Hi, next project for you. Physio clinics and rehab centres that buy from our catalogue want something between a standing frame and a treadmill, for people relearning to walk. I'd like a standing gait trainer that the user drives with their own arms. It should carry the feet through steps in turn, with the knees bending, and it has no motor and no mains. We'd make about 150 a year.

It has to suit users from 1.5 to 1.8 m tall and up to 120 kg, who may put all their weight on one foot. The leg must not fold under them. Each foot should travel at least 250 mm. Therapists want to raise the effort as people get stronger, to 30 N or more at each hand. The legs must hold still while someone steps in, and the step up can't be higher than a stair, 170 mm. One therapist should be able to reset it between users, ideally without tools, and a wrong setting mustn't be able to force a joint. Keep fingers out of whatever moves around the waist.

It must go through an 800 mm doorway, work in a floor space of 0.8 by 1.1 m, and stand steady on uneven clinic floors. Aim for 55 kg at most, because one person has to move it between rooms. Users want a table in front for a tablet (280 x 238 mm in its case) and a few small things. People will lean on its front edge, so allow 100 N there, and both user and therapist still need to see the feet. A simple step count would be good. It's used indoors and wiped down between users with alcohol-free cleaner.

**Design reasoning**

**What the brief means in numbers**

- The worst load is 1,200 N on one footplate. I proof-load each plate at 2,400 N.
- Half the user may hang on one grip: 600 N.
- A leg that gives way leans on its shin cuff. I allow a quarter of the weight, 300 N.
- Users of 1.5 to 1.8 m need the knee axis about 443 to 543 mm above the tread and the hip axis 818 to 968 mm.

**Decisions**

1. **A jointed leg hangs beside each of the user's own.** Foot cranks would need a 125 mm radius for 250 mm of travel and would also lift each foot 250 mm. One rigid pendulum from the hip could give the travel, but it keeps the knee straight. So each side has a thigh, a shank and a footplate, with hinges level with the user's hip and knee and a little below the ankle. A hand lever is welded to each thigh, so pulling the grip up and back swings that knee forward.

2. **A rod leads the knee.** A free knee fails the brief: at the rear of the stride the ankle lies 82 mm behind the knee, so 1,200 N makes 98 N m with nothing to resist it. A rod from the frame to an ear 100 mm behind the knee sets the bend, from about 1° at push-off to 26° with the leg forward. The thigh swings from -10° to 26°. The ankle travels 375 × (sin 10° + sin 26°) + 428 × sin 11° = 311 mm.

3. **A flat rocker couples the legs.** The user's body stands where a straight cross-shaft would go. The rocker turns on a pin under the deck, ahead of the waist, and a short link joins each tip to a hub lug. With the longest thigh forward, one link carries 1,200 × 186 / 45 = 5.0 kN. Its 10 mm screw, in double shear, sees 32 MPa. Rubber buffers near the tips end the swing. An index plunger locks the legs side by side for stepping in.

4. **Each hip is a stub shaft with two 6205 bearings.** The foot's centre lies 133 mm inboard of the leg.
   - With 46 mm between bearing centres, the inner bearing takes 1,200 × 145.5 / 46 = 3.8 kN from the weight, and about 4.3 kN with the link's push at full stride. Its static rating is 7.8 kN. The proof load comes close to that, so it goes on with the legs locked side by side, where the links carry less.
   - The 25 mm shaft of 42CrMo4 sees 1,200 × 153 / 1,530 mm³ = 120 MPa at its boss, and about 150 MPa with the link's push. A 20 mm shaft would see nearly twice that.

5. **The legs are telescopes.** The thigh is a 31.75 mm square S355 tube with a 25.4 mm square slider. The offset foot bends it with 160 N m. The slider's weakest section, through a screw hole, has about 1,750 mm³, which gives 91 MPa. With the longest thigh forward, the tube under the hub also bends fore and aft with 1,200 × 393 × sin 26° = 207 N m. With 144 N m left sideways and 2,700 mm³, its corner sees about 130 MPa. The shank is a stainless tube with its own slider. Knees and ankles run on flanged, PTFE-lined bushes and hardened 20 mm pins. Two hard rubber pads hold each footplate nearly square to its shank.

6. **The footplate hangs from a block beside the foot.** A pivot under the sole would raise the step. The tread is about 102 mm above the floor with the legs side by side, and 127 mm at the shortest shank setting.

7. **The frame's height is pinned and spring-assisted.** Sleeves slide on two posts and are pinned at one of six heights, 25 mm apart. Frame and legs weigh an estimated 52 kg, or 510 N. Two 230 N gas springs leave about 50 N to lift. At full height 150 mm of post is still inside each sleeve.

8. **Wrong settings stop themselves.**
   - The frame goes up by as much as thigh and shank are let out together. A 499 mm cord ties each ankle to its post. It is slack when the settings agree and draws taut before a leg one step too long can be pinned.
   - Thigh and knee rod each have two lengths, 50 mm apart. Set unlike, they would need a knee angle outside its stops at -1° and 28°.

9. **Effort comes from an adjustable damper on each thigh**, 50 to 400 N. Its line passes 56 to 72 mm from the hip. At the worst point, with the grip fully out, it gives 400 × 56 / 588 = 38 N at the hand.

10. **The grip is one steel tube**, 22.2 × 3.5 mm, clamped in the lever. With 600 N on it at full length it sees 600 × 392 × sin 52° / 840 mm³ = 220 MPa. Its stop groove lies near the side, where it bends little.

11. **The waist frame is a plate with skirts.** A U-shaped deck, 4.76 mm thick, has 50 mm skirts under its edges. The rocker and links lie inside, closed below by a steel cover and four aluminium guards.

12. **The tray is clear acrylic, 8 mm thick**, so it doesn't hide the feet. With 100 N at its front edge it sees about 10 MPa over the 250 mm width of its steel shelf, and bends at least 12 mm.

**Making 150 a year**

At this volume I avoid tooling for the structure.

- Tubes and bars: sawn, drilled in jigs, coped where they meet round bosses.
- Plates: laser-cut. The skirts are folded at their ends, then rolled.
- Hubs, bosses, shafts and pins: turned. The hip shafts and the knee and ankle pins are also ground.
- Bearing and bush seats, and fork holes: finished after welding, because welding pulls them out of line.
- Treads, buffers and ankle pads: die-cut rubber. Shin pads: moulded foam.
- Tablet stand: laminated bamboo.
- Finish: mostly powder coat, with fits masked. The shanks stay bare stainless.
- Bought: bearings, bushes, rod ends, dampers, gas springs, plungers, wheels, levelling feet, belt, straps, cords and step counter.

**Wiring**

The counter runs on its own cells. A reed switch in the bottom cover sees a magnet under the rocker once a stride. Its lead runs under the tray through two clips and a grommet, and crosses no moving joint.

**Assembly and service**

1. Weld the base, posts, waist frame and leg parts; finish the bores; coat.
2. Fit feet and wheels, bolt on the posts, drop in the gas springs.
3. Fit rocker, buffers and cover under the deck; lower the frame onto the posts.
4. Build each leg on the bench, lift it in, and draw its hip shaft tight with one screw.
5. Join the links, then fit guards, knee rods and dampers.
6. Add grips, cords and tray.
7. Proof-load both plates and swing the full stroke.

The gas springs lift out by hand once the frame is off.

**Check against the brief**

- 1.5 to 1.8 m: met by the ranges. Steps of 25 mm, and two thigh lengths, leave the axes up to about 25 mm from the user's own; to be tested.
- 120 kg on one foot: the leg sections worked above carry it once, with at most 150 MPa against a yield of 355 MPa or more. The shanks, posts, waist frame, rocker, its pin and the welds' fatigue have to be worked out; proof load to be done. The strut between lever and thigh has a foot 75 mm wide. At the 30 mm of its neck, the weld to the thigh would see an estimated 275 MPa with half the user on a grip; a weld may not carry even the 220 MPa of the plain grip tube, and a break there drops the user. The wide foot brings it to 275 × 30 / 75 = 110 MPa.
- Leg can't fold: met; the rod fixes the knee angle. The longest shank pulls it with 1,200 × 96 / 99 = 1.2 kN, or 11 MPa at its screw holes (yield 240 MPa). The cuff's arm sees 300 × 107 / 242 mm³ = 133 MPa (yield 355 MPa).
- Foot travel 250 mm: met, 306 mm at the shortest shank.
- 30 N a hand: met at the damper's rated 400 N, with 38 N at the worst point.
- Legs held for stepping in: missed. The plunger's 10 mm pin is strong enough, at 1,200 × 59 / 50 × 251 / 183 = 1.9 kN or 25 MPa in shear, but its 11 mm hole lets each foot shift about 14 mm. The hole must fit more closely.
- Step of 170 mm: met, 150 mm over the heel rim at the shortest shank.
- Reset by one therapist: frame, shank and grip need no tools. Thigh length, cuff position and heel rim need hand tools, so the tool-free wish is missed there. Their screws need hand knobs; whether these clear the swing, and stay tight when turned by hand, has to be worked out.
- Wrong settings: cords and stops cover them; to be tested.
- Fingers: rocker and links are guarded, to be tested with a probe. The dampers and knee rods just below stay open, so that part is missed; covers hung from the frame must shut off their sides and leave the dampers' adjusters within reach. Thighs and levers need open slots to swing in, where 25 mm must stay free at every pinch so that no finger is caught, also to be tested.
- 800 mm doorway: met, 732 mm over the ends of the wheel brackets' bolts, and at most 780 mm once the frame is wider.
- 0.8 × 1.1 m floor space: met, 647 mm ahead of the hip axis and 445 mm behind it make 1,092 mm with the grips fully out; to be measured.
- Uneven floors: four levelling feet, each with 7 mm to let out while its rivet nut stays full, set by spanner after a move; whether that is enough has to be measured in clinics.
- 55 kg: missed, about 64 kg estimated. At least 9 kg must come out, and whatever the other changes add. Aluminium rails and footplates, bolted to their steel neighbours, save only about 5 kg, so the posts and waist frame must get lighter too, with the tipping worked out again and weaker gas springs: below the present pair's 460 N, frame and legs would rise by themselves once unpinned.
- Moved by one person: two wheels at the front; at that mass, to be tested.
- Table load: met, about 10 MPa against some 70 MPa for acrylic; creep under long leaning is to be tested. Tablet: met, 280 mm on a 290 mm stand.
- View of the feet: the table is clear, but the deck hides part of the user's view; to be tested. A mirror low at the front, tilted up, must show the rest; whether the tablet leaves it in sight has to be tried.
- Step count: met for full steps, one count for every two. The switch sits near one end of the swing, so short steps may be missed; its best place has to be tried.
- Wiping down: the hard surfaces and skinned pads take alcohol-free cleaner, which the acrylic needs. Bare webbing and hook-and-loop would soak it up, so belt and straps are coated webbing with plain buckles, and the belt's padding is skinned foam. Their seams and cut ends, and the foam grips, are to be tested. The tethers' bare cord must be sheathed and the bamboo stand sealed.

Four more problems stay open. Empty, the machine tips backward at about 255 N on the grips, 1,140 mm up, and sooner with the grips higher, so nobody may haul themselves out of a chair by them. The rails run back as far as the floor space allows: their last 125 mm give 620 × 125 / 1,140 = 68 N of this, and without them it would tip at about 190 N. Fold-out feet behind the rails must take the rest of the pull, which has to be measured. These feet reach past the 1.1 m, so they are out only while someone gets up, steps in or out, or sits down. Pushed forward, the empty machine tips over its wheels at about 620 × 768 / 1,140 - 255 = 163 N, so wheels and front feet must move forward. The waist opening is 406 mm at the hips, and a broad 120 kg user may find it tight. The frame must widen to suit, by at most 48 of the 68 mm that the doorway leaves, so that 10 mm a side stay free to steer it through; whether 454 mm at the hips is then enough has to be tried. At the full 24 mm a side the proof load puts 2,400 × 169.5 / 46 = 8.8 kN on the inner hip bearing, past its 7.8 kN, so the hips then need stronger bearings. A user who can't carry their own weight may need an estimated 185 N a hand. A sling must then carry part of it, unless the buyer, who has yet to be asked, rules such users out.

The model that follows doesn't yet have the hand knobs, the covers over dampers and knee rods, the lighter parts, the closer lock hole, the wheels and front feet further forward, the sheathed tethers, the sealed stand, the sling, the mirror, the fold-out feet, or the wider frame with its stronger hip bearings. Its release waits for all of them, and for the sums and the buyer's answer still due.

design.py (build123d, millimetres) builds the pieces and their assembly, and ends with product, the parts list, where each made piece names the folder of its shop programs. Its other words: bodies: what moves as one, the first standing still; joins: how the copies of a body hold; joints: a tree, each at 0 in the pose drawn; stops: copies that meet at the end of a range; loops: pins that close a linkage; followers: pushed along until they touch; springs: their two ends; cables: drawn only; order: each copy with the way it comes from, and how far; show: about six seconds of the product at work; slings: cloth or cord fast to two bodies; bends: pressed aside as the other moves; carries: the load of its use; yearly: how many are made in a year; spec: the ratings, loads, sizes and flows of such a product; drives: what moves each axis; tools: tool points with their payload. Part 1 of 4:

FILE: design.py
"""Standing gait trainer, driven by the user's arms.

Each leg is a thigh with its hand lever, a shank led by a knee rod, and a footplate on an ankle pin.
A rocker under the deck couples the thighs in opposite phase. The user faces -y; their right is -x.
"""

from math import acos, atan, atan2, cos, degrees, hypot, pi, radians, sin, tan

from build123d import *


# ---------------------------------------------------------------- sizes
X, Y, Z = Vector(1, 0, 0), Vector(0, 1, 0), Vector(0, 0, 1)
THIN, LIGHT, SHEET, PLATE, STOUT, HEAVY, THICK = 1.9, 2.28, 3.04, 4.76, 6.35, 7.94, 9.53  # sheet gauges
TUBE_R = 4  # corner of the box tubes
M6_CLEAR, M8_CLOSE, M8_CLEAR, M10_CLEAR, CLINCH_HOLE = 6.6, 8.4, 9, 11, 8.7
PITCH, TAP_DRILL = {5: 0.8, 6: 1, 8: 1.25, 10: 1.5, 16: 1.5}, {5: 4.2, 6: 5, 8: 6.8, 10: 8.5, 16: 14.5}
LEAD_IN, RELIEF_R = 0.5, 0.5
VENT_D = 3  # in each tube that is welded shut
CRUSH_D, CRUSH_BORE, CRUSH_HOLE, CRUSH_BEVEL_D = 12.7, 8.5, 13, 16  # welded in a countersink at both ends, and dressed flush
WELD_BEVEL = 5  # on both sides of each slider's seat for its boss, under a fillet of 4

# Base and posts
POST_X = 338
TUBE_W, TUBE_H, TUBE_WALL = 25.4, 50.8, 2.1
RAIL_Z, RAIL_FRONT, RAIL_REAR, RAIL_MITRE = 20, -345, 440, 30  # as far back as the floor space allows with the grips fully out
RAIL_MID, RAIL_TOP, RAIL_INSIDE = RAIL_Z + TUBE_H / 2, RAIL_Z + TUBE_H, POST_X - TUBE_W / 2
CROSS_W, CROSS_H, CROSS_Y, CROSS_LIFT = 31.75, 19.05, (-120, 32), 4
FEET_Y, RIVET_NUT_D = (-305, RAIL_REAR - 20), 13  # the rear feet stand at the very ends of the rails, against tipping
BRACKET_BOLTS_Y, BRACKET_Z = (-275, -235), 42
WHEEL_Y, WHEEL_Z, WHEEL_D, WHEEL_W, AXLE_D, AXLE_LENGTH = -348, 28, 50, 20, 12, 20.4
BRACKET_X = RAIL_INSIDE - THICK
POST_FOOT_LENGTH, POST_BOLTS_Y = 250, (-110, 110)
POST_Z, POST_LENGTH = RAIL_TOP + STOUT, 853
POST_COPE_D = 42  # its top clears the hip boss
GUSSET_LENGTH, GUSSET_HEIGHT = 65, 90

# Settings for users of 1.5 to 1.8 m: knee 443 to 543 and hip 818 to 968 above the tread, thigh 375 or 425.
# The frame goes up by as much as thigh and shank are let out together.
INDEX_D, INDEX_PITCH, OVERRUN = 10.5, 25, 1  # the stops lie past the end holes
FRAME_SETTINGS, SHANK_SETTINGS, THIGH_SETTINGS = ([INDEX_PITCH * k for k in steps] for steps in (range(6), range(-1, 4), (0, 2)))
FRAME_RANGE, SHANK_RANGE = ((settings[0] - OVERRUN, settings[-1] + OVERRUN) for settings in (FRAME_SETTINGS, SHANK_SETTINGS))
STOP_SLOT, POST_SLOT_LENGTH, SLIDER_SLOT_LENGTH = 7, *(high - low + 6.1 for low, high in (FRAME_RANGE, SHANK_RANGE))  # for an M6 stop screw
HEIGHT_PIN_Z, HEIGHT_BOLT_Z = 705, 795
POST_INDEX = [HEIGHT_PIN_Z - POST_Z + setting for setting in FRAME_SETTINGS]
POST_SLOT_Z = HEIGHT_BOLT_Z - POST_Z + sum(FRAME_RANGE) / 2

# A cord that doesn't stretch ties each ankle to its post, at the centre of the ankle's path. Set rightly, it is slack all through the stride.
# A leg that is a step too long for the frame's height draws it taut in every pose, before pin and hole meet.
TETHER_LENGTH, TETHER_D, TETHER_Z = 499, 3, 620
TETHER_BLOCK_W, TETHER_BLOCK, TETHER_BLOCK_X = 15.875, 20, 323
TETHER_Y = (TUBE_H + TETHER_BLOCK_W) / 2
TETHER_SHOULDER, TETHER_THREAD, TETHER_TAPPED = 4, 9, 11  # its eyes turn on shoulder screws DIN 923 M6

# Waist frame
DECK_Z, SKIRT_HEIGHT = 1015, 50
DECK_TOP = DECK_Z + PLATE
SKIRT_Z = DECK_Z - SKIRT_HEIGHT
SLEEVE_W, SLEEVE_H, SLEEVE_WALL, SLEEVE_R, SLEEVE_Z = 31.75, 57.15, 2.8, 5, 655
SIDE_X, SLEEVE_INSIDE = POST_X + SLEEVE_W / 2, POST_X - SLEEVE_W / 2
EDGE_X, CORNER_Y, CORNER_R, RETURN_Y, REAR_Y, BOW_ANGLE, BOW_R = SIDE_X + SHEET, -33, 12, -5, 225, 35, 240
WAIST_Y, WAIST_R, ARM_X, ARM_R = 104, 228, 283, 7
NOTCH_FROM, NOTCH_TO, NOTCH_DEPTH, NOTCH_R = 60, 14, 8, 4  # over each hub: degrees round the waist, mm along its straight
BRACE_Y, BRACE_Z, HIP_GUSSET_Y = 100, (730, 795), -24
BOW_Y, CORNER_CENTRE = (CORNER_Y - (SIDE_X - x) * tan(radians(BOW_ANGLE)) + r / cos(radians(BOW_ANGLE)) for x, r in ((0, BOW_R), (EDGE_X - CORNER_R, CORNER_R)))
FRONT_ROUTE = [(-EDGE_X, RETURN_Y, 0), (CORNER_R - EDGE_X, CORNER_CENTRE, CORNER_R), (0, BOW_Y, BOW_R), (EDGE_X - CORNER_R, CORNER_CENTRE, CORNER_R), (EDGE_X, RETURN_Y, 0)]
INNER_ROUTE = [(SIDE_X, REAR_Y, 0), (ARM_X, REAR_Y - ARM_R, ARM_R), (0, WAIST_Y, -WAIST_R), (-ARM_X, REAR_Y - ARM_R, ARM_R), (-SIDE_X, REAR_Y, 0)]
COVER_X, COVER_REAR, COVER_GAP = 204, -46, 1.5
STANDOFF_D, STANDOFF_LENGTH, STANDOFF_THREAD, STANDOFF_AT = 15.875, SKIRT_HEIGHT - SHEET, 17, [(125, -174), (58, -205)]
STANDOFFS = [(s * x, y) for x, y in STANDOFF_AT for s in (-1, 1)]
BELLY_T, BELLY_HEIGHT, BELLY_Z, BELLY_ARC = 10, 80, 958, 90
BELT_T, BELT_HEIGHT, BELT_SCREW, BELT_SCREWS_Z, BELT_R = 2, 48, 38, (-12, 12), 45
BELT_BAR_W, BELT_SEAM = 20, 30  # each end is sewn into a loop round a steel bar

# Two guards a side shut the waist frame from below, from the cover to the arm's end and round the hub: rocker, buffers, links and lugs lie behind them.
GUARD_X, GUARD_TIP_X, GUARD_INSET, GUARD_GAP, GUARD_R = 182, 346, 0.5, 2, 1.5
GUARD_HUB_Y, GUARD_SLEEVE_Y, GUARD_TONGUE_Y, GUARD_ROOM = 27, 32, 6, 1.5  # their edges at the hub, the sleeve and the hub's end; their slots' play
GUARD_PLATE_Y, GUARD_STAY_Y, GUARD_LUG_Y = (-67, 91), (44, 112), 35  # where the slots for anchor plate, stay and lugs end
GUARD_POST_D, GUARD_POST_THREAD = 12.7, 12
GUARD_NUTS, FRONT_GUARD_POSTS, REAR_GUARD_POSTS = [(193, -62), (193, -124)], [(306, -44)], [(312, 58), (312, 190)]

# Tray and what stands on it
TRAY_TOP, TRAY_T, TRAY_W, TRAY_FRONT, TRAY_REAR, TRAY_R = 1000, 8, 466, -550, -232, 6
TRAY_LIP, TRAY_LIP_LENGTH = 8, 450
SHELF_X, SHELF_FRONT = 125, -272
TRAY_SCREWS = [(x, -252) for x in (-105, -35, 35, 105)]
STRIP_LENGTH, STRIP_W = 360, 25
LEAD_D, LEAD_HOLE, LEAD_HOLE_D, LEAD_CLIPS, CLIP_DROP, PLUG_LENGTH = 3, (-188, -360), 8, (-255, -315), 3.5, 16
STAND_W, STAND_HEIGHT, STAND_T, STAND_Y, STAND_DEPTH, STAND_LIP = 290, 172, 3, -488, 135, 22
STAND_R = 17  # the least that laminated bamboo takes
TABLET_W, TABLET_LENGTH, BUMPER, BUMPER_PROUD = 280, 238, 42, 2.5
COUNTER, COUNTER_AT = (80, 80, 18), (-188, -455)
CARD_BOX, CARD_BOX_AT, CARD_BOX_SEAM = (78, 36, 32), (-25, -512), 18
CHARGER, CHARGER_AT = (60, 50, 32), (188, -462)

# Legs. Angles are from plumb, forward positive.
LEG_X, HIP_Z, THIGH, SHANK = 258, 940, 375, 428
REST, SWING, STRIDE = 8, 18, 7  # the thighs side by side; their swing each way; the right one's as it stands
REST_BEND = 12  # of the knees with the thighs side by side; they never pass straight
THIGH_W, THIGH_WALL, THIGH_END = 31.75, 2.8, -350
SHANK_W, SHANK_H, SHANK_WALL, SHANK_TOP, SHANK_END = 31.75, 25.4, 2.8, -24, -375
FORK_W, HEAD_Z, HEAD_TIP_W = 50, (-78, -105), 16  # the shank's head: two plates carry the cheeks, and taper down the tube
FORK_OUT, FORK_IN, SHANK_IN = LEG_X + FORK_W / 2, LEG_X - FORK_W / 2, LEG_X - SHANK_W / 2

# The knee hangs on a slider in the thigh tube. Two M8 screws draw it against the outer wall: the upper stays in its slot, the lower picks the length.
KNEE_SLIDER_W, KNEE_SLIDER_LENGTH, THIGH_SCREWS_Z = 25.4, 155, (-235, -320)
KNEE_SLIDER_X = LEG_X + (THIGH_W - KNEE_SLIDER_W) / 2 - THIGH_WALL
KNEE_SLIDER_HOLES = [THIGH + THIGH_SCREWS_Z[0], *(THIGH + THIGH_SCREWS_Z[1] + setting for setting in THIGH_SETTINGS)]
THIGH_SLOT_Z, THIGH_SLOT_LENGTH = THIGH_SCREWS_Z[0] - THIGH_SETTINGS[-1] / 2, THIGH_SETTINGS[-1] + M8_CLOSE
KNEE_SLIDER_BORE_D, KNEE_SLIDER_BORE, KNEE_SLIDER_WALL = 17, 120, 6.6  # solid at the weld, bored above it; the outer wall carries the threads
KNEE_SLIDER_BORE_X = (KNEE_SLIDER_W - KNEE_SLIDER_BORE_D) / 2 - KNEE_SLIDER_WALL
# A tongue in the shank's mouth stops the knee just outside its swing. Thigh and knee rod set unlike would need -3 or 30 at best, so they can't be screwed so.
KNEE_STOPS, KNEE_STOP_TIP_R = (-1, 28), 2

# Hip: two sealed bearings 6205 on a stub shaft
BEARING_BORE, BEARING_D, BEARING_W, INNER_RING_D, ABUTMENT_D = 25, 52, 15, 33.6, 31
HUB_D, HUB_LENGTH, HUB_LIP, HUB_LIP_D, BEARING_GAP = 63.5, 71, 3, 46, 31
HUB_X = FORK_OUT - 2 - HUB_LENGTH
BEARING_Z = (HUB_LENGTH - HUB_LIP - 2 * BEARING_W - BEARING_GAP, HUB_LENGTH - HUB_LIP - BEARING_W)
CLIP_T, CLIP_GROOVE_W, CLIP_GROOVE_D = 2, 2.15, 55  # DIN 472 52 x 2
INNER_SPACER, OUTER_SPACER = (25.3, ABUTMENT_D), (46, 51.8)  # bore, outside
CENTRING_D, CENTRING_W = 45, 5  # a collar keeps the inner spacer on the axis until the shaft is in
HIP_BOSS_D, HIP_BOSS_LENGTH, HIP_NOSE_D, HIP_NOSE, HIP_SOCKET = 38.1, 81, ABUTMENT_D, 5, 45
HIP_BOSS_X, HIP_BOSS_HOLE = FORK_OUT - HIP_NOSE, 38.5
HIP_COUNTERBORE_D, HIP_COUNTERBORE = 18, 11
SHAFT_D, SHAFT_LENGTH, SHAFT_HEAD_D, SHAFT_HEAD, SHAFT_THREAD = 24.98, 104, ABUTMENT_D, 5, 24
SHAFT_BORE_D, SHAFT_BORE = 16, 50  # from the head, where it bends least
THIGH_GUSSET = (28, 55)

# A gas spring in each post carries half the weight of the waist frame and legs. Shoe and saddle are screwed on at the bench;
# it drops into the post onto its seat, the hip boss comes down into the saddle, and it lifts out again once the frame is off
GAS_D, GAS_BODY, GAS_ROD_D, GAS_ROD, GAS_STUD, GAS_FITTED = 15, 178, 6, 165, 7.5, 190
SHOE_W, SHOE_LENGTH = 19, 44
SADDLE_T, SADDLE_FLOOR, SADDLE_HEIGHT, SADDLE_BASE = 12.7, 10, 20, 28
GAS_TOP = HIP_Z - HIP_BOSS_D / 2 - SADDLE_FLOOR
SHOE_Z = GAS_TOP - GAS_FITTED - HEAVY
SEAT_Z = SHOE_Z - CRUSH_D / 2

# Rod ends ISO 12240-4, M10, on shoulder screws ISO 7379 of 10 mm. Shim rings DIN 988, picked to suit, fill each welded fork.
# Every shoulder ends short of its seat, so the thread (25 N m, about 16 kN) clamps fork, shims and ball into one
BALL_D, BALL_W, EYE_D, EYE_W = 19.05, 14, 28, 10.5
MALE_END, FEMALE_END, JAM_NUT = 48, 43, 5
SHOULDER_D, SHOULDER_THREAD = 10, 13
SHIM_BORE, SHIM_D, SHIM = 10.1, 16, 1.5
CLEVIS = BALL_W + 2 * SHIM
DAMPER_SHOULDER, CLEVIS_SHOULDER, EAR_SHOULDER = 12, 25, 60

# Coupling
ROCKER_Y, ROCKER_Z, ROCKER_T, ROCKER_NOSE, ROCKER_BOW_R, ROCKER_END_R, ROCKER_ROOM = -176, 995.5, 12.7, 28, 120, 14, 15
LUG_X, LUG_R, LUG_LEAN, LUG_END_R, LUG_BASE = 251, 52, 6, 13, 19
LUG_PLATES_X = (LUG_X - CLEVIS / 2 - PLATE, LUG_X + CLEVIS / 2)
LINK_LENGTH, LINK_Z = 72, ROCKER_Z - BALL_W / 2
JAW_W, JAW_H, JAW_END, JAW_THROAT, JAW_BASE = 19.05, 22.225, 10, 20, 20
LINK_SOCKET = 3.5  # in the rocker, deeper than the link screw's shoulder reaches
BUFFER_LENGTH, BUFFER_HEIGHT, BUFFER_T, BUFFER_BACK = 40, 15, 5, 34
BUFFER_BLOCK_LENGTH, BUFFER_BLOCK_HEIGHT = 44, 21
LOCK_AT = (168, 72)  # on the left arm; the magnet lies opposite
LOCK_HOLE_D, REED_ANGLE = 11, 2.5  # the reed switch stands off the middle of the swing, so that it opens once a stride

# Bushed pivots: flanged bushes 20 x 23 x 11.5, and 21.5 long in the knees
BUSH_BORE, BUSH_D, BUSH_LENGTH, KNEE_BUSH_LENGTH, FLANGE_D, FLANGE, BUSH_CHAMFER = 20, 23, 11.5, 21.5, 30, 1.5, 1.5
BOSS_D, END_PLAY = 38.1, 0.4
PIN_D, PIN_HEAD_D, PIN_HEAD, SPIGOT_D, PIN_THREAD = 19.96, 27, 3, 14, 18
SPIGOT_HOLE, SPIGOT_PLAY = 14.3, 0.04
KNEE_BOSS = FORK_W - 2 * FLANGE - END_PLAY
ROCKER_BOSS_Z = SKIRT_Z + SHEET + END_PLAY / 2 + FLANGE
ROCKER_BOSS = ROCKER_Z + ROCKER_T - ROCKER_BOSS_Z
ROCKER_JOURNAL = ROCKER_BOSS + 2 * FLANGE + END_PLAY
ROCKER_COLLAR_D, ROCKER_TENON_D, ROCKER_TENON, ROCKER_SPIGOT = 31.75, 16, 4.3, 2.6

# Lever and grip
LEVER_D, LEVER_WALL, LEVER_ROOT, LEVER_ANGLE, LEVER_SPLAY, LEVER_LENGTH = 28.575, 2.8, -305, 42, 5, 345
LEVER_MITRE = degrees(acos(cos(radians(LEVER_SPLAY)) * sin(radians(LEVER_ANGLE))))
STRUT_Z, STRUT_REACH, STRUT_TOE, STRUT_HOLLOW = (-220, -190), 245, 3, ((-50, -70), 40)  # it runs out along the lever in a low toe
STRUT_FOOT = (-250, -175)  # wider than its neck, to spare the weld on the thigh
COLLAR_D, COLLAR_LENGTH, COLLAR_SOCKET, COLLAR_SOCKET_D, COLLAR_BORE, COLLAR_SCREWS = 38.1, 36, 8, 28.8, 22.5, 23
CLAMP_AT = LEVER_LENGTH - COLLAR_SOCKET + COLLAR_SCREWS
CLAMP_TURN, HANDLE_LENGTH = 25, 45  # turned outward, so that the handle passes the tray by 25 wherever it stops
GRIP_D, GRIP_BORE, GRIP_LENGTH, GRIP_AT = 32, 21.5, 190, 510
GRIP_TUBE_D, GRIP_TUBE_WALL, GRIP_TUBE_AT = 22.225, 3.5, 115
GRIP_TUBE_LENGTH = GRIP_AT + GRIP_LENGTH - GRIP_TUBE_AT
GRIP_TRAVEL, GRIP_GROOVE_W, GRIP_GROOVE_DEPTH = (-65, 160), 5.4, 2.3
RING_BORE, RING_D, RING_LENGTH, CAP_D, CAP, CAP_PLUG = 22.4, 27, 18, 21, 4, 15
CORD_D, CORD_EYE_AT, CORD_EYE_R, CORD_EYE_HEIGHT, CORD_HOLE, CORD_LOOP_R, CORD_DOUBLED = 4, 225, 9, 12, 7, 9, 200

# Damper and knee rod: pivots on the frame from the hip, on the thigh, on the shank. Both stay 25 clear of the thigh, and the damper's body of the strut.
DAMPER_TOP, DAMPER_FOOT, DAMPER_EYE_W, DAMPER_EAR_R = (-70, -15), (-58, -205), 11, 11
DAMPER_X, STRUT_X = FORK_OUT - DAMPER_SHOULDER / 2, FORK_OUT - DAMPER_SHOULDER - PLATE
ROD_TOP, KNEE_EAR, KNEE_ROD_D, ROD_END_OUT, KNEE_ROD_THREAD = (67, -44), 100, 15.875, 30, 24
ROD_X, STAY_X, STAY_Y = FORK_OUT - CLEVIS / 2, FORK_OUT - CLEVIS - PLATE, (92, 128)
ROD_SLEEVE_D, ROD_SLEEVE, ROD_SLEEVE_BORE, ROD_OVERLAP = 23.812, 125, 16, 95  # the rod is let out of its sleeve as far as the thigh
ROD_SOCKET, ROD_SCREWS, ROD_FLAT_X, ROD_FLAT = ROD_OVERLAP + 2, (13, 33), 10.5, 44  # two M6 screws draw it against the bore
SPACER_D, SPACER_BORE, SPACER = 15.875, 10.2, FORK_W - BALL_W - SHIM
CHEEK_R, EAR_R, CHEEK_TAIL, CHEEK_TAIL_R = 22, 15, -68, 20

# Plungers M16 x 1.5 with a 10 mm pin. Those of the four telescopes are screwed up after they drop in, and clamp
PLUNGER_THREAD, PLUNGER_STROKE, PLUNGER_REACH, PLUNGER_HOLE, STAR_D, STAR = 26, 12, 10, 16.5, 42, 14
PLUNGER_BOSS_D, PLUNGER_BOSS = 22.225, 18
SHANK_PIN_Z, SHANK_STOP_Z = -295, -361
STOP_BOSS_D, STOP_BOSS = 15.875, 10

# Slider, ankle and footplate
SLIDER_W, SLIDER_H, SLIDER_R, SLIDER_LENGTH, SLIDER_GROOVE, SLIDER_HOLES = 25.4, 19.05, 1.5, 255, 4, 12
ANKLE_BOSS_X, ANKLE_BOSS, ANKLE_HEIGHT = 221, 55, 42
ANKLE_SET, ANKLE_SWING = 4.5, 4.5  # two rubber pads hold the toe so far above square to the shank; it gives so far each way
ANKLE_STOP_X, ANKLE_STOP_T, ANKLE_STOP_R, ANKLE_TOE_Y, ANKLE_TOE_R = 227.5, 12.7, 28, 52, 5
ANKLE_PAD, ANKLE_PAD_Y, ANKLE_PRELOAD = (16, 26, 12), 30, 0.5
BLOCK_T, BLOCK_BASE, BLOCK_R, BLOCK_SOCKET = 25.4, 76, 20, 20
BLOCK_X = ANKLE_BOSS_X - FLANGE - END_PLAY / 2 - BLOCK_T
ANKLE_PIN = BLOCK_SOCKET + ANKLE_BOSS + 2 * FLANGE + END_PLAY
FOOT_X, FOOT_INSIDE, FOOT_OUTSIDE, TOE_Y, HEEL_Y, HEEL_R, TOE_R = 125, 42, 190, -180, 140, 65, 55
FOOT_EAR_X, FOOT_EAR_Y, TOE_BAR_X, TOE_BAR_W, TOE_EYE_X = 244, 60, 245, 32, 235
WINDOW_W, WINDOW_R, WINDOW_PITCH, WINDOWS_AT = 24, 6, 32, (120, -44)  # lightening holes under the tread
WINDOWS = [(WINDOW_PITCH * i, WINDOW_PITCH * j) for i, rows in ((-1, range(-3, 3)), (0, range(-2, 4)), (1, range(-3, 3))) for j in rows]
RIM_HEIGHT, RIM_CORNER, RIM_R, RIM_WING, RIM_HEEL = 25, 17, 61, 30, 75  # the heel stands so far behind the ankle axis
RIM_Y = RIM_HEEL + SHEET - RIM_R
TAB_W, TAB_LENGTH, TAB_SCREWS = 60, 24, [(-18, RIM_R + 13), (18, RIM_R + 13)]
HEEL_HOLES = [(FOOT_X + x, RIM_Y + y + 15 * k) for x, y in TAB_SCREWS for k in range(3)]  # the rim goes back for larger shoes
TREAD_T, TREAD_INSET, TREAD_SCREW = 2, 12, (120, -138)

# Cuff
CUFF_X, CUFF_Y, CUFF_Z = 127, -68, -135
CUFF_FLAT, CUFF_R, CUFF_FLARE, CUFF_WING, CUFF_HEIGHT, CUFF_CORNER = 88, 27, 10, 50, 110, 15
CUFF_SCREWS, CUFF_DROP = (-35, 35), 22
CUFF_ARM_HEIGHT, CUFF_ARM_END, CUFF_ARM_TAIL, CUFF_ARM_R, CUFF_ARM_CORNER = 54, 76, 17, 11, 8
CUFF_BOLT_Y, CUFF_BOLTS, CUFF_LUG_Y = -28, (-15, 15), (-44, 8)
CUFF_STEP = CUFF_BOLTS[1] - CUFF_BOLTS[0]  # the cuff goes down so far for a long shin
CUFF_ARM_X, CUFF_SETTINGS = SHANK_IN - HEAVY, [CUFF_BOLT_Y + 15 * k for k in range(3)]
PAD_T, PAD_HEIGHT, PAD_WING, PAD_R, PAD_POCKET_D, PAD_POCKET = 16, 126, 62, 7.5, 13, 6.5
STRAP_T, STRAP_HEIGHT, STRAP_R, STRAP_RIVET, RIVET_HOLE = 2, 50, 57, 30, 4.2


# ---------------------------------------------------------------- outlines
def polar(centre, r, angle):
    return centre[0] + r * cos(angle), centre[1] + r * sin(angle)


def normal(a, b):
    """Outward direction of the tangent from disc a to disc b. A disc is (x, y, r); r < 0 is a hollow, 0 a corner."""
    return atan2(b[1] - a[1], b[0] - a[0]) - acos((a[2] - b[2]) / hypot(b[0] - a[0], b[1] - a[1]))


def turn(disc, before, after):
    return (after - before) % (2 * pi) if disc[2] > 0 else -((before - after) % (2 * pi))


def track(discs, inset=0):
    """Tangents and arcs round the discs, anticlockwise, inset toward the left."""
    ways = [normal(a, b) for a, b in zip(discs, discs[1:])]
    edges = []
    for k, (a, b) in enumerate(zip(discs, discs[1:])):
        if k and a[2]:
            swing = turn(a, ways[k - 1], ways[k])
            edges.append(Edge.make_three_point_arc(*(polar(a, a[2] - inset, ways[k - 1] + swing * f) for f in (0, 0.5, 1))))
        edges.append(Edge.make_line(polar(a, a[2] - inset, ways[k]), polar(b, b[2] - inset, ways[k])))
    return edges


def contour(*discs):
    """The face that a belt round the discs encloses."""
    return Face(Wire(track([discs[-1], *discs, discs[0]])[1:]))


def band(route, thickness, inset=0):
    """The section of a strip that is bent along a route."""
    outer, inner = track(route, inset), track(route, inset + thickness)
    return Face(Wire([*outer, Edge.make_line(outer[-1] @ 1, inner[-1] @ 1), *inner[::-1], Edge.make_line(inner[0] @ 0, outer[0] @ 0)]))


def both(half):
    """Discs on the +x side, followed by their mirror images."""
    return [*half, *((-x, y, r) for x, y, r in half[::-1])]


def box_section(w, h, wall, r=TUBE_R):
    outside, inside = (contour(*both([(w / 2 - r, r - h / 2, corner), (w / 2 - r, h / 2 - r, corner)])) for corner in (r, r - wall))
    return Face(outside.outer_wire(), [inside.outer_wire()])


def turned(*points):
    """The half section of a round piece, from (diameter, z)."""
    return Face(Wire.make_polygon([(d / 2, 0, z) for d, z in points]))


def relief(d):
    """The round undercut below a head, where the grinding wheel runs out."""
    return Plane.XZ * contour((d / 2, RELIEF_R, RELIEF_R), (d / 2 + 2, RELIEF_R, RELIEF_R))


def drill(d, depth, way, *mouths):
    with Locations(*(Plane(mouth, z_dir=-Vector(way)) for mouth in mouths)):
        Hole(d / 2, depth)


def tapped(d, depth, way, *mouths):
    """A blind thread, its core drilled three pitches deeper."""
    drill(d, depth, way, *mouths)
    drill(TAP_DRILL[d], depth + 3 * PITCH[d], way, *mouths)


def crush_holes(length, way, *mouths):
    """Through both walls of a tube, countersunk for the weld at each."""
    ends = [(Vector(mouth) + k * length * way, (2 * k - 1) * way) for mouth in mouths for k in (0, 1)]
    with Locations(*(Plane(at, z_dir=out) for at, out in ends)):
        CounterSinkHole(CRUSH_HOLE / 2, CRUSH_BEVEL_D / 2, length / 2, 90)


def boss_seat(width):
    """Copes a bar's end for a boss along x, and bevels both sides for the weld."""
    with Locations(*(Plane((s * width / 2, 0, 0), z_dir=s * X) for s in (-1, 1))):
        CounterSinkHole(BOSS_D / 2, BOSS_D / 2 + WELD_BEVEL, width / 2, 90)


def pierce(d, *centres):
    with Locations(*centres):
        Hole(d / 2)


def slot(width, length, depth, plane):
    """A slot that lies along the plane's x, sunk against its z."""
    extrude(plane * contour(*both([((length - width) / 2, 0, width / 2)])), amount=depth, dir=-plane.z_dir, mode=Mode.SUBTRACT)


def bow_y(x, inset=0):
    """Where the straight part of the front skirt lies."""
    return CORNER_Y - (SIDE_X - x) * tan(radians(BOW_ANGLE)) + inset / cos(radians(BOW_ANGLE))


def wing(length, out=0):
    """A point on the cuff's +x wing."""
    flare = radians(CUFF_FLARE)
    return polar(polar((CUFF_FLAT / 2, CUFF_R), CUFF_R + out, -flare), length, pi / 2 - flare)


def cuff_route(length):
    half = [(CUFF_FLAT / 2, CUFF_R, CUFF_R), (*wing(length), 0)]
    return both(half)[2:] + half


def waist_side(length, out=0):
    """A point on the straight +x part of the inner skirt, out toward the user."""
    return polar(polar((0, WAIST_Y), out - WAIST_R, WAIST_WAY), length, WAIST_WAY - pi / 2)


WAIST_WAY = normal(*INNER_ROUTE[1:3])
CUFF_ARM_ROUTE = [(CUFF_ARM_END - CUFF_ARM_X, CUFF_Y - STOUT, 0), (-CUFF_ARM_R - STOUT, CUFF_Y + CUFF_ARM_R, CUFF_ARM_R + STOUT), (0, CUFF_ARM_TAIL, 0)]
RIM_ROUTE = [(RIM_R, -RIM_WING, 0), (0, 0, RIM_R), (-RIM_R, -RIM_WING, 0)]
STAND_LEDGE, STAND_RIDGE = (STAND_DEPTH, STAND_R, STAND_T - STAND_R), (STAND_R, STAND_HEIGHT - STAND_R, STAND_R)
STAND_WAY = normal(STAND_LEDGE, STAND_RIDGE)
STAND_ROUTE = [(*polar(polar(STAND_LEDGE, STAND_LEDGE[2], STAND_WAY + pi / 2), STAND_LIP, STAND_WAY), 0), STAND_LEDGE, STAND_RIDGE, (0, 0, 0)]


# ---------------------------------------------------------------- linkage
def solve(error, low, high):
    for _ in range(45):
        middle = (low + high) / 2
        low, high = (middle, high) if error(low) * error(middle) > 0 else (low, middle)
    return middle


def point(frame, x, y, z):
    return (frame * Pos(x, y, z)).position


def hip_frame(angle):
    return Pos(0, 0, HIP_Z) * Rot(-angle, 0, 0)


def knee_frame(thigh, shank):
    return Pos(point(hip_frame(thigh), 0, 0, -THIGH)) * Rot(-shank, 0, 0)


def rocker_frame(angle):
    return Pos(0, ROCKER_Y, 0) * Rot(0, 0, angle)


def lug(side, thigh):
    return point(hip_frame(thigh + LUG_LEAN), side * LUG_X, 0, LUG_R)


def link_error(side, thigh, rocker):
    return (point(rocker_frame(rocker), side * LUG_X, ROCKER_ARM_Y, LINK_Z) - lug(side, thigh)).length - LINK_LENGTH


def rocker_angle(right_thigh):
    return solve(lambda a: link_error(-1, right_thigh, a), -7, 7)


def left_thigh(right_thigh):
    rocker = rocker_angle(right_thigh)
    return solve(lambda a: link_error(1, a, rocker), -25, 40)


def rod_span(thigh, shank):
    return (point(knee_frame(thigh, shank), 0, KNEE_EAR, 0) - point(hip_frame(0), 0, *ROD_TOP)).length


def shank_angle(thigh):
    return solve(lambda a: rod_span(thigh, a) - ROD_CENTRES, -30, 30)


RIGHT, LEFT = SIDES = (-1, 1)
ROCKER_ARM_Y = round(lug(LEFT, REST).Y - LINK_LENGTH - ROCKER_Y, 1)
ROD_CENTRES = round(rod_span(REST, REST - REST_BEND))
KNEE_ROD = ROD_CENTRES - 2 * ROD_END_OUT - ROD_SLEEVE + ROD_OVERLAP
ROD_HOLES = [KNEE_ROD - ROD_OVERLAP + z + setting for setting in THIGH_SETTINGS for z in ROD_SCREWS]
THIGH_ANGLE = {RIGHT: REST - STRIDE, LEFT: left_thigh(REST - STRIDE)}
SHANK_ANGLE = {s: shank_angle(THIGH_ANGLE[s]) for s in SIDES}
ROCKER_ANGLE, ROCKER_SWING = rocker_angle(THIGH_ANGLE[RIGHT]), rocker_angle(REST - SWING)

ROCKER_END, ROCKER_WAIST = (LUG_X, ROCKER_ARM_Y, ROCKER_END_R), (0, WAIST_Y - ROCKER_Y, -WAIST_R - ROCKER_ROOM)
ROCKER_EDGE = normal(ROCKER_END, ROCKER_WAIST)
BUFFER = polar(polar(ROCKER_END, ROCKER_END_R, ROCKER_EDGE), BUFFER_BACK, ROCKER_EDGE + pi / 2)
MAGNET = (-LOCK_AT[0], LOCK_AT[1])
LOCK, REED = (tuple(point(rocker_frame(angle), *at, 0))[:2] for at, angle in ((LOCK_AT, 0), (MAGNET, REED_ANGLE)))


# ---------------------------------------------------------------- base and posts
def make_rail():
    with BuildPart() as rail:
        extrude(Plane.XZ.offset(-RAIL_REAR) * box_section(TUBE_W, TUBE_H, TUBE_WALL), amount=RAIL_REAR - RAIL_FRONT + TUBE_H)
        split(bisect_by=Plane((0, RAIL_FRONT, 0), z_dir=(0, cos(radians(RAIL_MITRE)), -sin(radians(RAIL_MITRE)))))
        crush_holes(TUBE_H, -Z, *((0, y, TUBE_H / 2) for y in POST_BOLTS_Y))
        crush_holes(TUBE_W, -X, *((TUBE_W / 2, y, BRACKET_Z - RAIL_MID) for y in BRACKET_BOLTS_Y))
        drill(RIVET_NUT_D, 2 * TUBE_WALL, (0, 0, 1), *((0, y, -TUBE_H / 2) for y in FEET_Y))
    return rail.part


def make_bracket_crush_tube():
    return ring(CRUSH_BORE, CRUSH_D, TUBE_W)


def make_post_crush_tube():
    return ring(CRUSH_BORE, CRUSH_D, TUBE_H)


def make_cross_tube():
    with BuildPart() as tube:
        extrude(Plane.YZ * box_section(CROSS_W, CROSS_H, TUBE_WALL), amount=RAIL_INSIDE, both=True)
        drill(VENT_D, 2 * TUBE_WALL, (0, 0, 1), (0, 0, -CROSS_H / 2))
    return tube.part


def make_rail_cap():
    with BuildPart() as cap:
        with BuildSketch():
            RectangleRounded(TUBE_W - 1, round(TUBE_H / cos(radians(RAIL_MITRE))) - 2, TUBE_R)
        extrude(amount=SHEET)
    return cap.part


def make_wheel_bracket():
    with BuildPart() as bracket:
        extrude(contour((WHEEL_Y, WHEEL_Z, 14), (BRACKET_BOLTS_Y[1], BRACKET_Z, 16), (BRACKET_BOLTS_Y[0], BRACKET_Z + 1, 16)), amount=THICK)
        pierce(M8_CLEAR, *((y, BRACKET_Z) for y in BRACKET_BOLTS_Y))
        pierce(8, (WHEEL_Y, WHEEL_Z))  # M8
    return bracket.part


def make_post():
    with BuildPart() as post:
        extrude(box_section(TUBE_W, TUBE_H, TUBE_WALL), amount=POST_LENGTH)
        crush_holes(TUBE_W, -X, (TUBE_W / 2, 0, SEAT_Z - POST_Z))
        drill(INDEX_D, 2 * TUBE_WALL, (0, -1, 0), *((0, TUBE_H / 2, z) for z in POST_INDEX))
        slot(STOP_SLOT, POST_SLOT_LENGTH, 2 * TUBE_WALL, Plane((0, -TUBE_H / 2, POST_SLOT_Z), (0, 0, 1), (0, -1, 0)))
        drill(POST_COPE_D, TUBE_W, -X, (TUBE_W / 2, 0, HIP_Z - POST_Z))
    return post.part


def make_spring_shoe():
    """Screwed on the gas spring's rod; it stands on the seat inside the post."""
    with BuildPart() as shoe:
        with BuildSketch():
            RectangleRounded(SHOE_W, SHOE_LENGTH, 4)
        extrude(amount=HEAVY)
        pierce(6, (0, 0))  # M6
    return shoe.part


def make_spring_saddle():
    """Screwed on the gas spring's body. It can't turn in the sleeve, centres itself under the hip boss, and tapers to enter the post."""
    with BuildPart() as saddle:
        extrude(contour(*both([(SADDLE_BASE / 2, 0, 0), (SHOE_LENGTH / 2 - 3, SADDLE_HEIGHT - 3, 3)])), amount=SADDLE_T)
        pierce(HIP_BOSS_D, (0, SADDLE_FLOOR + HIP_BOSS_D / 2))
        drill(6, SADDLE_HEIGHT, Y, (0, 0, SADDLE_T / 2))  # M6
    return saddle.part


def make_tether_block():
    with BuildPart() as block:
        Box(TETHER_BLOCK_W, TETHER_BLOCK_W, TETHER_BLOCK, align=(Align.CENTER, Align.CENTER, Align.MIN))
        pierce(6, (0, 0))  # M6
    return block.part


def make_post_foot():
    with BuildPart() as foot:
        with BuildSketch():
            RectangleRounded(TUBE_W, POST_FOOT_LENGTH, 5)
        extrude(amount=STOUT)
        pierce(M8_CLEAR, *((0, y) for y in POST_BOLTS_Y))
    return foot.part


def make_post_gusset():
    with BuildPart() as gusset:
        extrude(contour((0, 0, 0), (0, GUSSET_HEIGHT, 0), (-6, GUSSET_HEIGHT, 0), (-GUSSET_LENGTH, 6, 0), (-GUSSET_LENGTH, 0, 0)), amount=PLATE)
    return gusset.part


# ---------------------------------------------------------------- waist frame
def make_sleeve():
    with BuildPart() as sleeve:
        extrude(box_section(SLEEVE_W, SLEEVE_H, SLEEVE_WALL, SLEEVE_R), amount=DECK_Z - SLEEVE_Z)
        drill(HIP_BOSS_HOLE, SLEEVE_W, (-1, 0, 0), (SLEEVE_W / 2, 0, HIP_Z - SLEEVE_Z))
        drill(PLUNGER_HOLE, 2 * SLEEVE_WALL, (0, -1, 0), (0, SLEEVE_H / 2, HEIGHT_PIN_Z - SLEEVE_Z))
        drill(M6_CLEAR, 2 * SLEEVE_WALL, (0, 1, 0), (0, -SLEEVE_H / 2, HEIGHT_BOLT_Z - SLEEVE_Z))
    return sleeve.part


def make_deck():
    half = [FRONT_ROUTE[3], (EDGE_X, REAR_Y, 0), INNER_ROUTE[1]]
    with BuildPart() as deck:
        extrude(contour(FRONT_ROUTE[2], *half, INNER_ROUTE[2], *both(half)[len(half):]), amount=PLATE)
        pierce(ROCKER_TENON_D, (0, ROCKER_Y))
        pierce(PLUNGER_HOLE, LOCK)
    return deck.part


def make_front_skirt():
    with BuildPart() as skirt:
        extrude(band(FRONT_ROUTE, SHEET), amount=SKIRT_HEIGHT / 2, both=True)
    return skirt.part


def belt_holes(out, depth):
    x, y = waist_side(BELT_SCREW, out)
    for s in SIDES:
        drill(M6_CLEAR, depth, (-s * cos(WAIST_WAY), -sin(WAIST_WAY), 0), *((s * x, y, z) for z in BELT_SCREWS_Z))


def make_inner_skirt():
    notch = [*(polar((0, WAIST_Y), WAIST_R + k, radians(NOTCH_FROM - 90)) for k in (-15, 15)), *(waist_side(NOTCH_TO, k) for k in (-15, 15))]
    roof = NOTCH_DEPTH - SKIRT_HEIGHT / 2
    with BuildPart() as skirt:
        extrude(band(INNER_ROUTE, SHEET), amount=SKIRT_HEIGHT / 2, both=True)
        for s in SIDES:
            extrude(Face(Wire.make_polygon([(s * x, y, roof) for x, y in notch])), amount=NOTCH_DEPTH, dir=-Z, mode=Mode.SUBTRACT)
        fillet(skirt.edges().filter_by(lambda e: abs(e.center().Z - roof) < 0.01 and abs(e.length - SHEET) < 0.01), NOTCH_R)
        belt_holes(0, SHEET + 1)
    return skirt.part


def make_belt_bar():
    with BuildPart() as bar:
        with BuildSketch():
            RectangleRounded(BELT_HEIGHT, BELT_BAR_W, 3)
        extrude(amount=PLATE)
        pierce(M6_CLEAR, *((z, 0) for z in BELT_SCREWS_Z))
    return bar.part


def make_side_plate():
    """Closes the arm and braces it to the sleeve; it ends a finger's room above the plunger's knob. Origin on the hip axis."""
    top, skirt, low, knee, front = *(z - HIP_Z for z in (DECK_Z, SKIRT_Z, *BRACE_Z)), -SLEEVE_H / 2
    with BuildPart() as plate:
        extrude(contour((front, skirt, 0), (front + 5, low + 5, 5), (18, low + 10, 10), (BRACE_Y - 20, knee, 20),
                        (BRACE_Y + 40, skirt - 40, -40), (REAR_Y, skirt, 0), (REAR_Y, top, 0), (RETURN_Y, top, 0), (RETURN_Y, skirt, 0)), amount=LIGHT)
        pierce(HIP_BOSS_HOLE, (0, 0))
    return plate.part


def make_anchor_plate():
    """Carries the hip boss's inner end, the damper and the knee rod. Origin on the hip axis."""
    top = DECK_Z - HIP_Z
    with BuildPart() as plate:
        extrude(contour((-40, top, 0), (*DAMPER_TOP, DAMPER_EAR_R), (*ROD_TOP, EAR_R), (STAY_Y[0], top, 0)), amount=PLATE)
        pierce(HIP_BOSS_HOLE, (0, 0))
        pierce(8, DAMPER_TOP)  # M8
        pierce(SHOULDER_D, ROD_TOP)
    return plate.part


def make_anchor_stay():
    """With the anchor plate it makes the knee rod's upper fork. Origin on the hip axis."""
    top = DECK_Z - HIP_Z
    with BuildPart() as stay:
        extrude(contour((STAY_Y[0], top, 0), (*ROD_TOP, EAR_R), (STAY_Y[1], top, 0)), amount=PLATE)
        pierce(SHOULDER_D, ROD_TOP)
    return stay.part


def make_hip_gusset():
    width, top = SLEEVE_INSIDE - FORK_OUT - PLATE, DECK_Z - HIP_Z
    with BuildPart() as gusset:
        extrude(contour((0, top, 0), (0, 5, 0), (width - 4, -28, 0), (width, -28, 0), (width, top, 0)), amount=PLATE)
    return gusset.part


def make_hip_boss():
    seat, c = HIP_BOSS_LENGTH - HIP_COUNTERBORE, LEAD_IN
    with BuildPart() as boss:
        revolve(turned((BEARING_BORE + 2 * c, 0), (HIP_NOSE_D - 2 * c, 0), (HIP_NOSE_D, c), (HIP_NOSE_D, HIP_NOSE), (HIP_BOSS_D, HIP_NOSE),
                       (HIP_BOSS_D, HIP_BOSS_LENGTH - c), (HIP_BOSS_D - 2 * c, HIP_BOSS_LENGTH), (HIP_COUNTERBORE_D, HIP_BOSS_LENGTH), (HIP_COUNTERBORE_D, seat),
                       (M10_CLEAR, seat), (M10_CLEAR, HIP_SOCKET), (BEARING_BORE, HIP_SOCKET), (BEARING_BORE, c)))
    return boss.part


def make_plunger_boss():
    with BuildPart() as boss:
        Cylinder(PLUNGER_BOSS_D / 2, PLUNGER_BOSS, align=(Align.CENTER, Align.CENTER, Align.MIN))
        chamfer(boss.edges().sort_by(Axis.Z)[-1], LEAD_IN)
        pierce(16, (0, 0))  # M16 x 1.5
    return boss.part


def pillar(d, length, screw, depth):
    """Welded under the deck, and tapped from below."""
    with BuildPart() as part:
        Cylinder(d / 2, length, align=(Align.CENTER, Align.CENTER, Align.MIN))
        chamfer(part.edges().sort_by(Axis.Z)[0], LEAD_IN)
        tapped(screw, depth, (0, 0, 1), (0, 0, 0))
    return part.part


def make_standoff():
    return pillar(STANDOFF_D, STANDOFF_LENGTH, 8, STANDOFF_THREAD)


def make_guard_post():
    return pillar(GUARD_POST_D, SKIRT_HEIGHT, 6, GUARD_POST_THREAD)


def make_buffer_block():
    with BuildPart() as block:
        with BuildSketch():
            Rectangle(BUFFER_BLOCK_LENGTH, BUFFER_BLOCK_HEIGHT, align=(Align.CENTER, Align.MAX))
        extrude(amount=THICK)
        fillet(block.edges().filter_by(Axis.Z).group_by(Axis.Y)[0], 2)
    return block.part


BUFFER_OUTLINE = both([(BUFFER_LENGTH / 2 - 2, k * (BUFFER_HEIGHT / 2 - 2), 2) for k in (-1, 1)])


def make_buffer():
    """Hard rubber, 90 Shore A; the rocker's edge lands flat on it."""
    with BuildPart() as buffer:
        extrude(contour(*BUFFER_OUTLINE), amount=BUFFER_T)
    return buffer.part


def make_rocker_pin():
    """Origin on the shoulder that the bottom cover bears on; a screw draws the tenon up into the deck."""
    top, c, spigot, tenon = STANDOFF_LENGTH, LEAD_IN, SPIGOT_D - SPIGOT_PLAY, ROCKER_TENON_D - SPIGOT_PLAY
    end = top + ROCKER_TENON
    with BuildPart() as pin:
        revolve(turned((0, -ROCKER_SPIGOT), (spigot - 2 * c, -ROCKER_SPIGOT), (spigot, c - ROCKER_SPIGOT), (spigot, 0), (PIN_D - 2 * c, 0), (PIN_D, c), (PIN_D, ROCKER_JOURNAL),
                       (ROCKER_COLLAR_D, ROCKER_JOURNAL), (ROCKER_COLLAR_D, top), (tenon, top), (tenon, end - c), (tenon - 2 * c, end), (0, end)))
        tapped(8, PIN_THREAD, (0, 0, 1), (0, 0, -ROCKER_SPIGOT))
        tapped(8, PIN_THREAD, (0, 0, -1), (0, 0, end))
    return pin.part


def make_bottom_cover():
    inset = SHEET + COVER_GAP
    half = [(COVER_X, bow_y(COVER_X, inset), 0), (COVER_X - 8, COVER_REAR - 8, 8)]
    with BuildPart() as cover:
        extrude(contour((0, BOW_Y, BOW_R - inset), *half, (0, WAIST_Y, -WAIST_R - inset), *both(half)[2:]), amount=SHEET)
        pierce(SPIGOT_HOLE, (0, ROCKER_Y))
        pierce(M8_CLEAR, *STANDOFFS)
        pierce(M8_CLOSE, REED)
        pierce(CLINCH_HOLE, *((s * x, y) for s in SIDES for x, y in GUARD_NUTS))
    return cover.part


def guard_slot(x, front, rear):
    """Room for a plate that stands fore and aft, from x outward."""
    with Locations((x + PLATE / 2, (front + rear) / 2)):
        Rectangle(PLATE + 2 * GUARD_ROOM, rear - front, mode=Mode.SUBTRACT)


def make_front_guard():
    """Lies under the skirts and laps the bottom cover. Drawn as the left one, and turned over for the right."""
    hub_end, bow = HUB_X - GUARD_GAP, [(x, bow_y(x, GUARD_INSET)) for x in (GUARD_X, GUARD_TIP_X)]
    with BuildPart() as guard:
        with BuildSketch() as outline:
            Polygon(*bow, (GUARD_TIP_X, -GUARD_SLEEVE_Y), (FORK_OUT, -GUARD_SLEEVE_Y), (FORK_OUT, -GUARD_HUB_Y), (hub_end, -GUARD_HUB_Y), (hub_end, GUARD_TONGUE_Y), (GUARD_X, GUARD_TONGUE_Y), align=None)
            with Locations((0, WAIST_Y)):
                Circle(WAIST_R - GUARD_GAP, mode=Mode.SUBTRACT)
            guard_slot(FORK_OUT, GUARD_PLATE_Y[0], 0)
            fillet(outline.vertices(), GUARD_R)
        extrude(amount=LIGHT)
        pierce(M6_CLEAR, *GUARD_NUTS, *FRONT_GUARD_POSTS)
    return guard.part


def make_rear_guard():
    """Shuts the arm behind the hub; it goes up over the anchor stay. Drawn as the left one, and turned over for the right."""
    side, end = SIDE_X - GUARD_ROOM, REAR_Y - GUARD_INSET
    start = waist_side(0, -GUARD_INSET)
    waist = [(start[0] + (y - start[1]) / tan(WAIST_WAY - pi / 2), y) for y in (end, GUARD_HUB_Y)]
    with BuildPart() as guard:
        with BuildSketch() as outline:
            Polygon(*waist, (FORK_OUT, GUARD_HUB_Y), (FORK_OUT, GUARD_SLEEVE_Y), (side, GUARD_SLEEVE_Y), (side, end), align=None)
            guard_slot(FORK_OUT, 0, GUARD_PLATE_Y[1])
            guard_slot(STAY_X, *GUARD_STAY_Y)
            for x in LUG_PLATES_X:
                guard_slot(x, 0, GUARD_LUG_Y)
            fillet(outline.vertices(), GUARD_R)
        extrude(amount=LIGHT)
        pierce(M6_CLEAR, *REAR_GUARD_POSTS)
    return guard.part


def bushed_boss(length):
    c, b = LEAD_IN, BUSH_CHAMFER
    with BuildPart() as boss:
        revolve(turned((BUSH_D + 2 * b, 0), (BOSS_D - 2 * c, 0), (BOSS_D, c), (BOSS_D, length - c), (BOSS_D - 2 * c, length), (BUSH_D + 2 * b, length), (BUSH_D, length - b), (BUSH_D, b)))
    return boss.part


def make_rocker_boss():
    return bushed_boss(ROCKER_BOSS)


def make_rocker():
    with BuildPart() as rocker:
        extrude(contour((0, ROCKER_BOW_R - ROCKER_NOSE, ROCKER_BOW_R), ROCKER_END, ROCKER_WAIST, (-LUG_X, ROCKER_ARM_Y, ROCKER_END_R)), amount=ROCKER_T)
        pierce(HIP_BOSS_HOLE, (0, 0))
        pierce(8, *((s * LUG_X, ROCKER_ARM_Y) for s in SIDES))  # M8
        drill(SHOULDER_D, LINK_SOCKET, Z, *((s * LUG_X, ROCKER_ARM_Y, 0) for s in SIDES))
        pierce(LOCK_HOLE_D, LOCK_AT)
    return rocker.part


def make_rocker_jaw():
    """Under each tip of the rocker it makes the link's fork, milled to the ball's width. Origin on the rocker's underside, on the link's screw."""
    with BuildPart() as jaw:
        with Locations((JAW_END, 0, 0)):
            Box(JAW_END + JAW_THROAT + JAW_BASE, JAW_W, JAW_H, align=(Align.MAX, Align.CENTER, Align.MAX))
            Box(JAW_END + JAW_THROAT, JAW_W, BALL_W, align=(Align.MAX, Align.CENTER, Align.MAX), mode=Mode.SUBTRACT)
        pierce(SHOULDER_D, (0, 0))
    return jaw.part

def make_belly_pad():
    with BuildPart() as pad:
        with BuildSketch(Plane.XZ):
            with Locations((WAIST_R - BELLY_T / 2, 0)):
                Rectangle(BELLY_T, BELLY_HEIGHT)
        revolve(revolution_arc=BELLY_ARC)
    return pad.part


# ---------------------------------------------------------------- tray
def make_tray_shelf():
    half = [(SHELF_X - 12, SHELF_FRONT + 12, 12), (SHELF_X, bow_y(SHELF_X), 0)]
    with BuildPart() as shelf:
        extrude(contour(*half, (0, BOW_Y, -BOW_R), *both(half)[2:]), amount=STOUT)
        pierce(6, *TRAY_SCREWS)  # M6
    return shelf.part


def make_tray():
    with BuildPart() as tray:
        with BuildSketch():
            with Locations((0, (TRAY_FRONT + TRAY_REAR) / 2)):
                RectangleRounded(TRAY_W, TRAY_REAR - TRAY_FRONT, TRAY_R)
        extrude(amount=TRAY_T)
        pierce(8, *TRAY_SCREWS)
        pierce(LEAD_HOLE_D, LEAD_HOLE)
    return tray.part


def make_tray_lip():
    with BuildPart() as lip:
        extrude(contour(*both([(TRAY_LIP_LENGTH / 2, 0, 0), (TRAY_LIP_LENGTH / 2 - 5, TRAY_LIP - 5, 5)])), amount=TRAY_T)
    return lip.part


def make_tray_strip():
    with BuildPart() as strip:
        with BuildSketch():
            RectangleRounded(STRIP_LENGTH, STRIP_W, 5)
        extrude(amount=PLATE)
        pierce(M6_CLEAR, *((x, 0) for x, _ in TRAY_SCREWS))
    return strip.part


def make_tablet_stand():
    with BuildPart() as stand:
        extrude(band(STAND_ROUTE, STAND_T), amount=STAND_W / 2, both=True)
    return stand.part


# ---------------------------------------------------------------- hip, thigh and lever
def make_hip_shaft():
    c = LEAD_IN
    with BuildPart() as shaft:
        revolve(turned((0, -SHAFT_HEAD), (SHAFT_HEAD_D - 4 * c, -SHAFT_HEAD), (SHAFT_HEAD_D, 2 * c - SHAFT_HEAD), (SHAFT_HEAD_D, 0), (SHAFT_D, 0),
                       (SHAFT_D, SHAFT_LENGTH - 2 * c), (SHAFT_D - 4 * c, SHAFT_LENGTH), (0, SHAFT_LENGTH)) - relief(SHAFT_D))
        tapped(10, SHAFT_THREAD, (0, 0, -1), (0, 0, SHAFT_LENGTH))
        drill(SHAFT_BORE_D, SHAFT_BORE, Z, (0, 0, -SHAFT_HEAD))
    return shaft.part


def ring(bore, outside, length, edge=0):
    with BuildPart() as part:
        with BuildSketch():
            Circle(outside / 2)
            Circle(bore / 2, mode=Mode.SUBTRACT)
        extrude(amount=length)
        if edge:
            chamfer(part.edges().filter_by(GeomType.CIRCLE).group_by(SortBy.RADIUS)[-1], edge)
    return part.part


def make_inner_spacer():
    (bore, d), end, c = INNER_SPACER, BEARING_GAP, LEAD_IN
    low, high = (end - CENTRING_W) / 2, (end + CENTRING_W) / 2
    with BuildPart() as spacer:
        revolve(turned((bore + 2 * c, 0), (d, 0), (d, low), (CENTRING_D, low), (CENTRING_D, high), (d, high), (d, end), (bore + 2 * c, end), (bore, end - c), (bore, c)))
    return spacer.part


def make_outer_spacer():
    return ring(*OUTER_SPACER, BEARING_GAP, LEAD_IN)


def make_hub():
    c, seat, groove = LEAD_IN, HUB_LENGTH - HUB_LIP, BEARING_Z[0]
    with BuildPart() as hub:
        revolve(turned((BEARING_D + 4 * c, 0), (HUB_D - 2 * c, 0), (HUB_D, c), (HUB_D, HUB_LENGTH - c), (HUB_D - 2 * c, HUB_LENGTH), (HUB_LIP_D, HUB_LENGTH), (HUB_LIP_D, seat), (BEARING_D, seat),
                       (BEARING_D, groove), (CLIP_GROOVE_D, groove), (CLIP_GROOVE_D, groove - CLIP_GROOVE_W), (BEARING_D, groove - CLIP_GROOVE_W), (BEARING_D, 2 * c)))
    return hub.part


def make_hub_lug():
    with BuildPart() as ear:
        extrude(contour((LUG_BASE, 15, 0), (0, LUG_R, LUG_END_R), (-LUG_BASE, 15, 0)), amount=PLATE)
        pierce(HUB_D, (0, 0))
        pierce(SHOULDER_D, (0, LUG_R))
    return ear.part


def make_thigh_tube():
    """Coped for the hub, and open below for the knee's slider. Origin on the hip axis."""
    with BuildPart() as tube:
        extrude(box_section(THIGH_W, THIGH_W, THIGH_WALL), amount=THIGH_END)
        drill(HUB_D, THIGH_W, -X, (THIGH_W / 2, 0, 0))
        slot(M8_CLOSE, THIGH_SLOT_LENGTH, 2 * THIGH_WALL, Plane((THIGH_W / 2, 0, THIGH_SLOT_Z), Z, X))
        drill(M8_CLOSE, 2 * THIGH_WALL, -X, (THIGH_W / 2, 0, THIGH_SCREWS_Z[1]))
    return tube.part


def make_knee_slider():
    """Telescopes in the thigh. Origin on the knee axis."""
    with BuildPart() as slider:
        with BuildSketch():
            RectangleRounded(KNEE_SLIDER_W, KNEE_SLIDER_W, TUBE_R)
        extrude(amount=KNEE_SLIDER_LENGTH)
        boss_seat(KNEE_SLIDER_W)
        drill(KNEE_SLIDER_BORE_D, KNEE_SLIDER_BORE, -Z, (KNEE_SLIDER_BORE_X, 0, KNEE_SLIDER_LENGTH))
        drill(8, KNEE_SLIDER_W / 2, -X, *((KNEE_SLIDER_W / 2, 0, z) for z in KNEE_SLIDER_HOLES))  # M8
    return slider.part


def make_knee_stop():
    """Under the knee boss; either flank lands flat inside the shank tube. Origin on the knee axis."""
    wall, swing = SHANK_H / 2 - SHANK_WALL, radians(KNEE_STOPS[1] - KNEE_STOPS[0]) / 2
    with BuildPart() as stop:
        extrude(contour((0, 0, wall), (0, (KNEE_STOP_TIP_R - wall) / sin(swing), KNEE_STOP_TIP_R)), amount=THICK)
        pierce(BOSS_D, (0, 0))
    return stop.part


def make_thigh_gusset():
    """Under the hub, on the thigh's inner face: the foot stands inboard of the leg."""
    width, height = THIGH_GUSSET
    with BuildPart() as gusset:
        extrude(contour((0, 0, 0), (-width, 0, 0), (-width, -5, 0), (-5, -height, 0), (0, -height, 0)), amount=PLATE)
    return gusset.part


def make_knee_boss():
    return bushed_boss(KNEE_BOSS)


def make_lever_tube():
    with BuildPart() as tube:
        with BuildSketch(Plane.XY.offset(LEVER_LENGTH)):
            Circle(LEVER_D / 2)
            Circle(LEVER_D / 2 - LEVER_WALL, mode=Mode.SUBTRACT)
        extrude(amount=-LEVER_LENGTH - LEVER_D)
        split(bisect_by=Plane((0, 0, 0), z_dir=(0, -sin(radians(LEVER_MITRE)), cos(radians(LEVER_MITRE)))))
    return tube.part
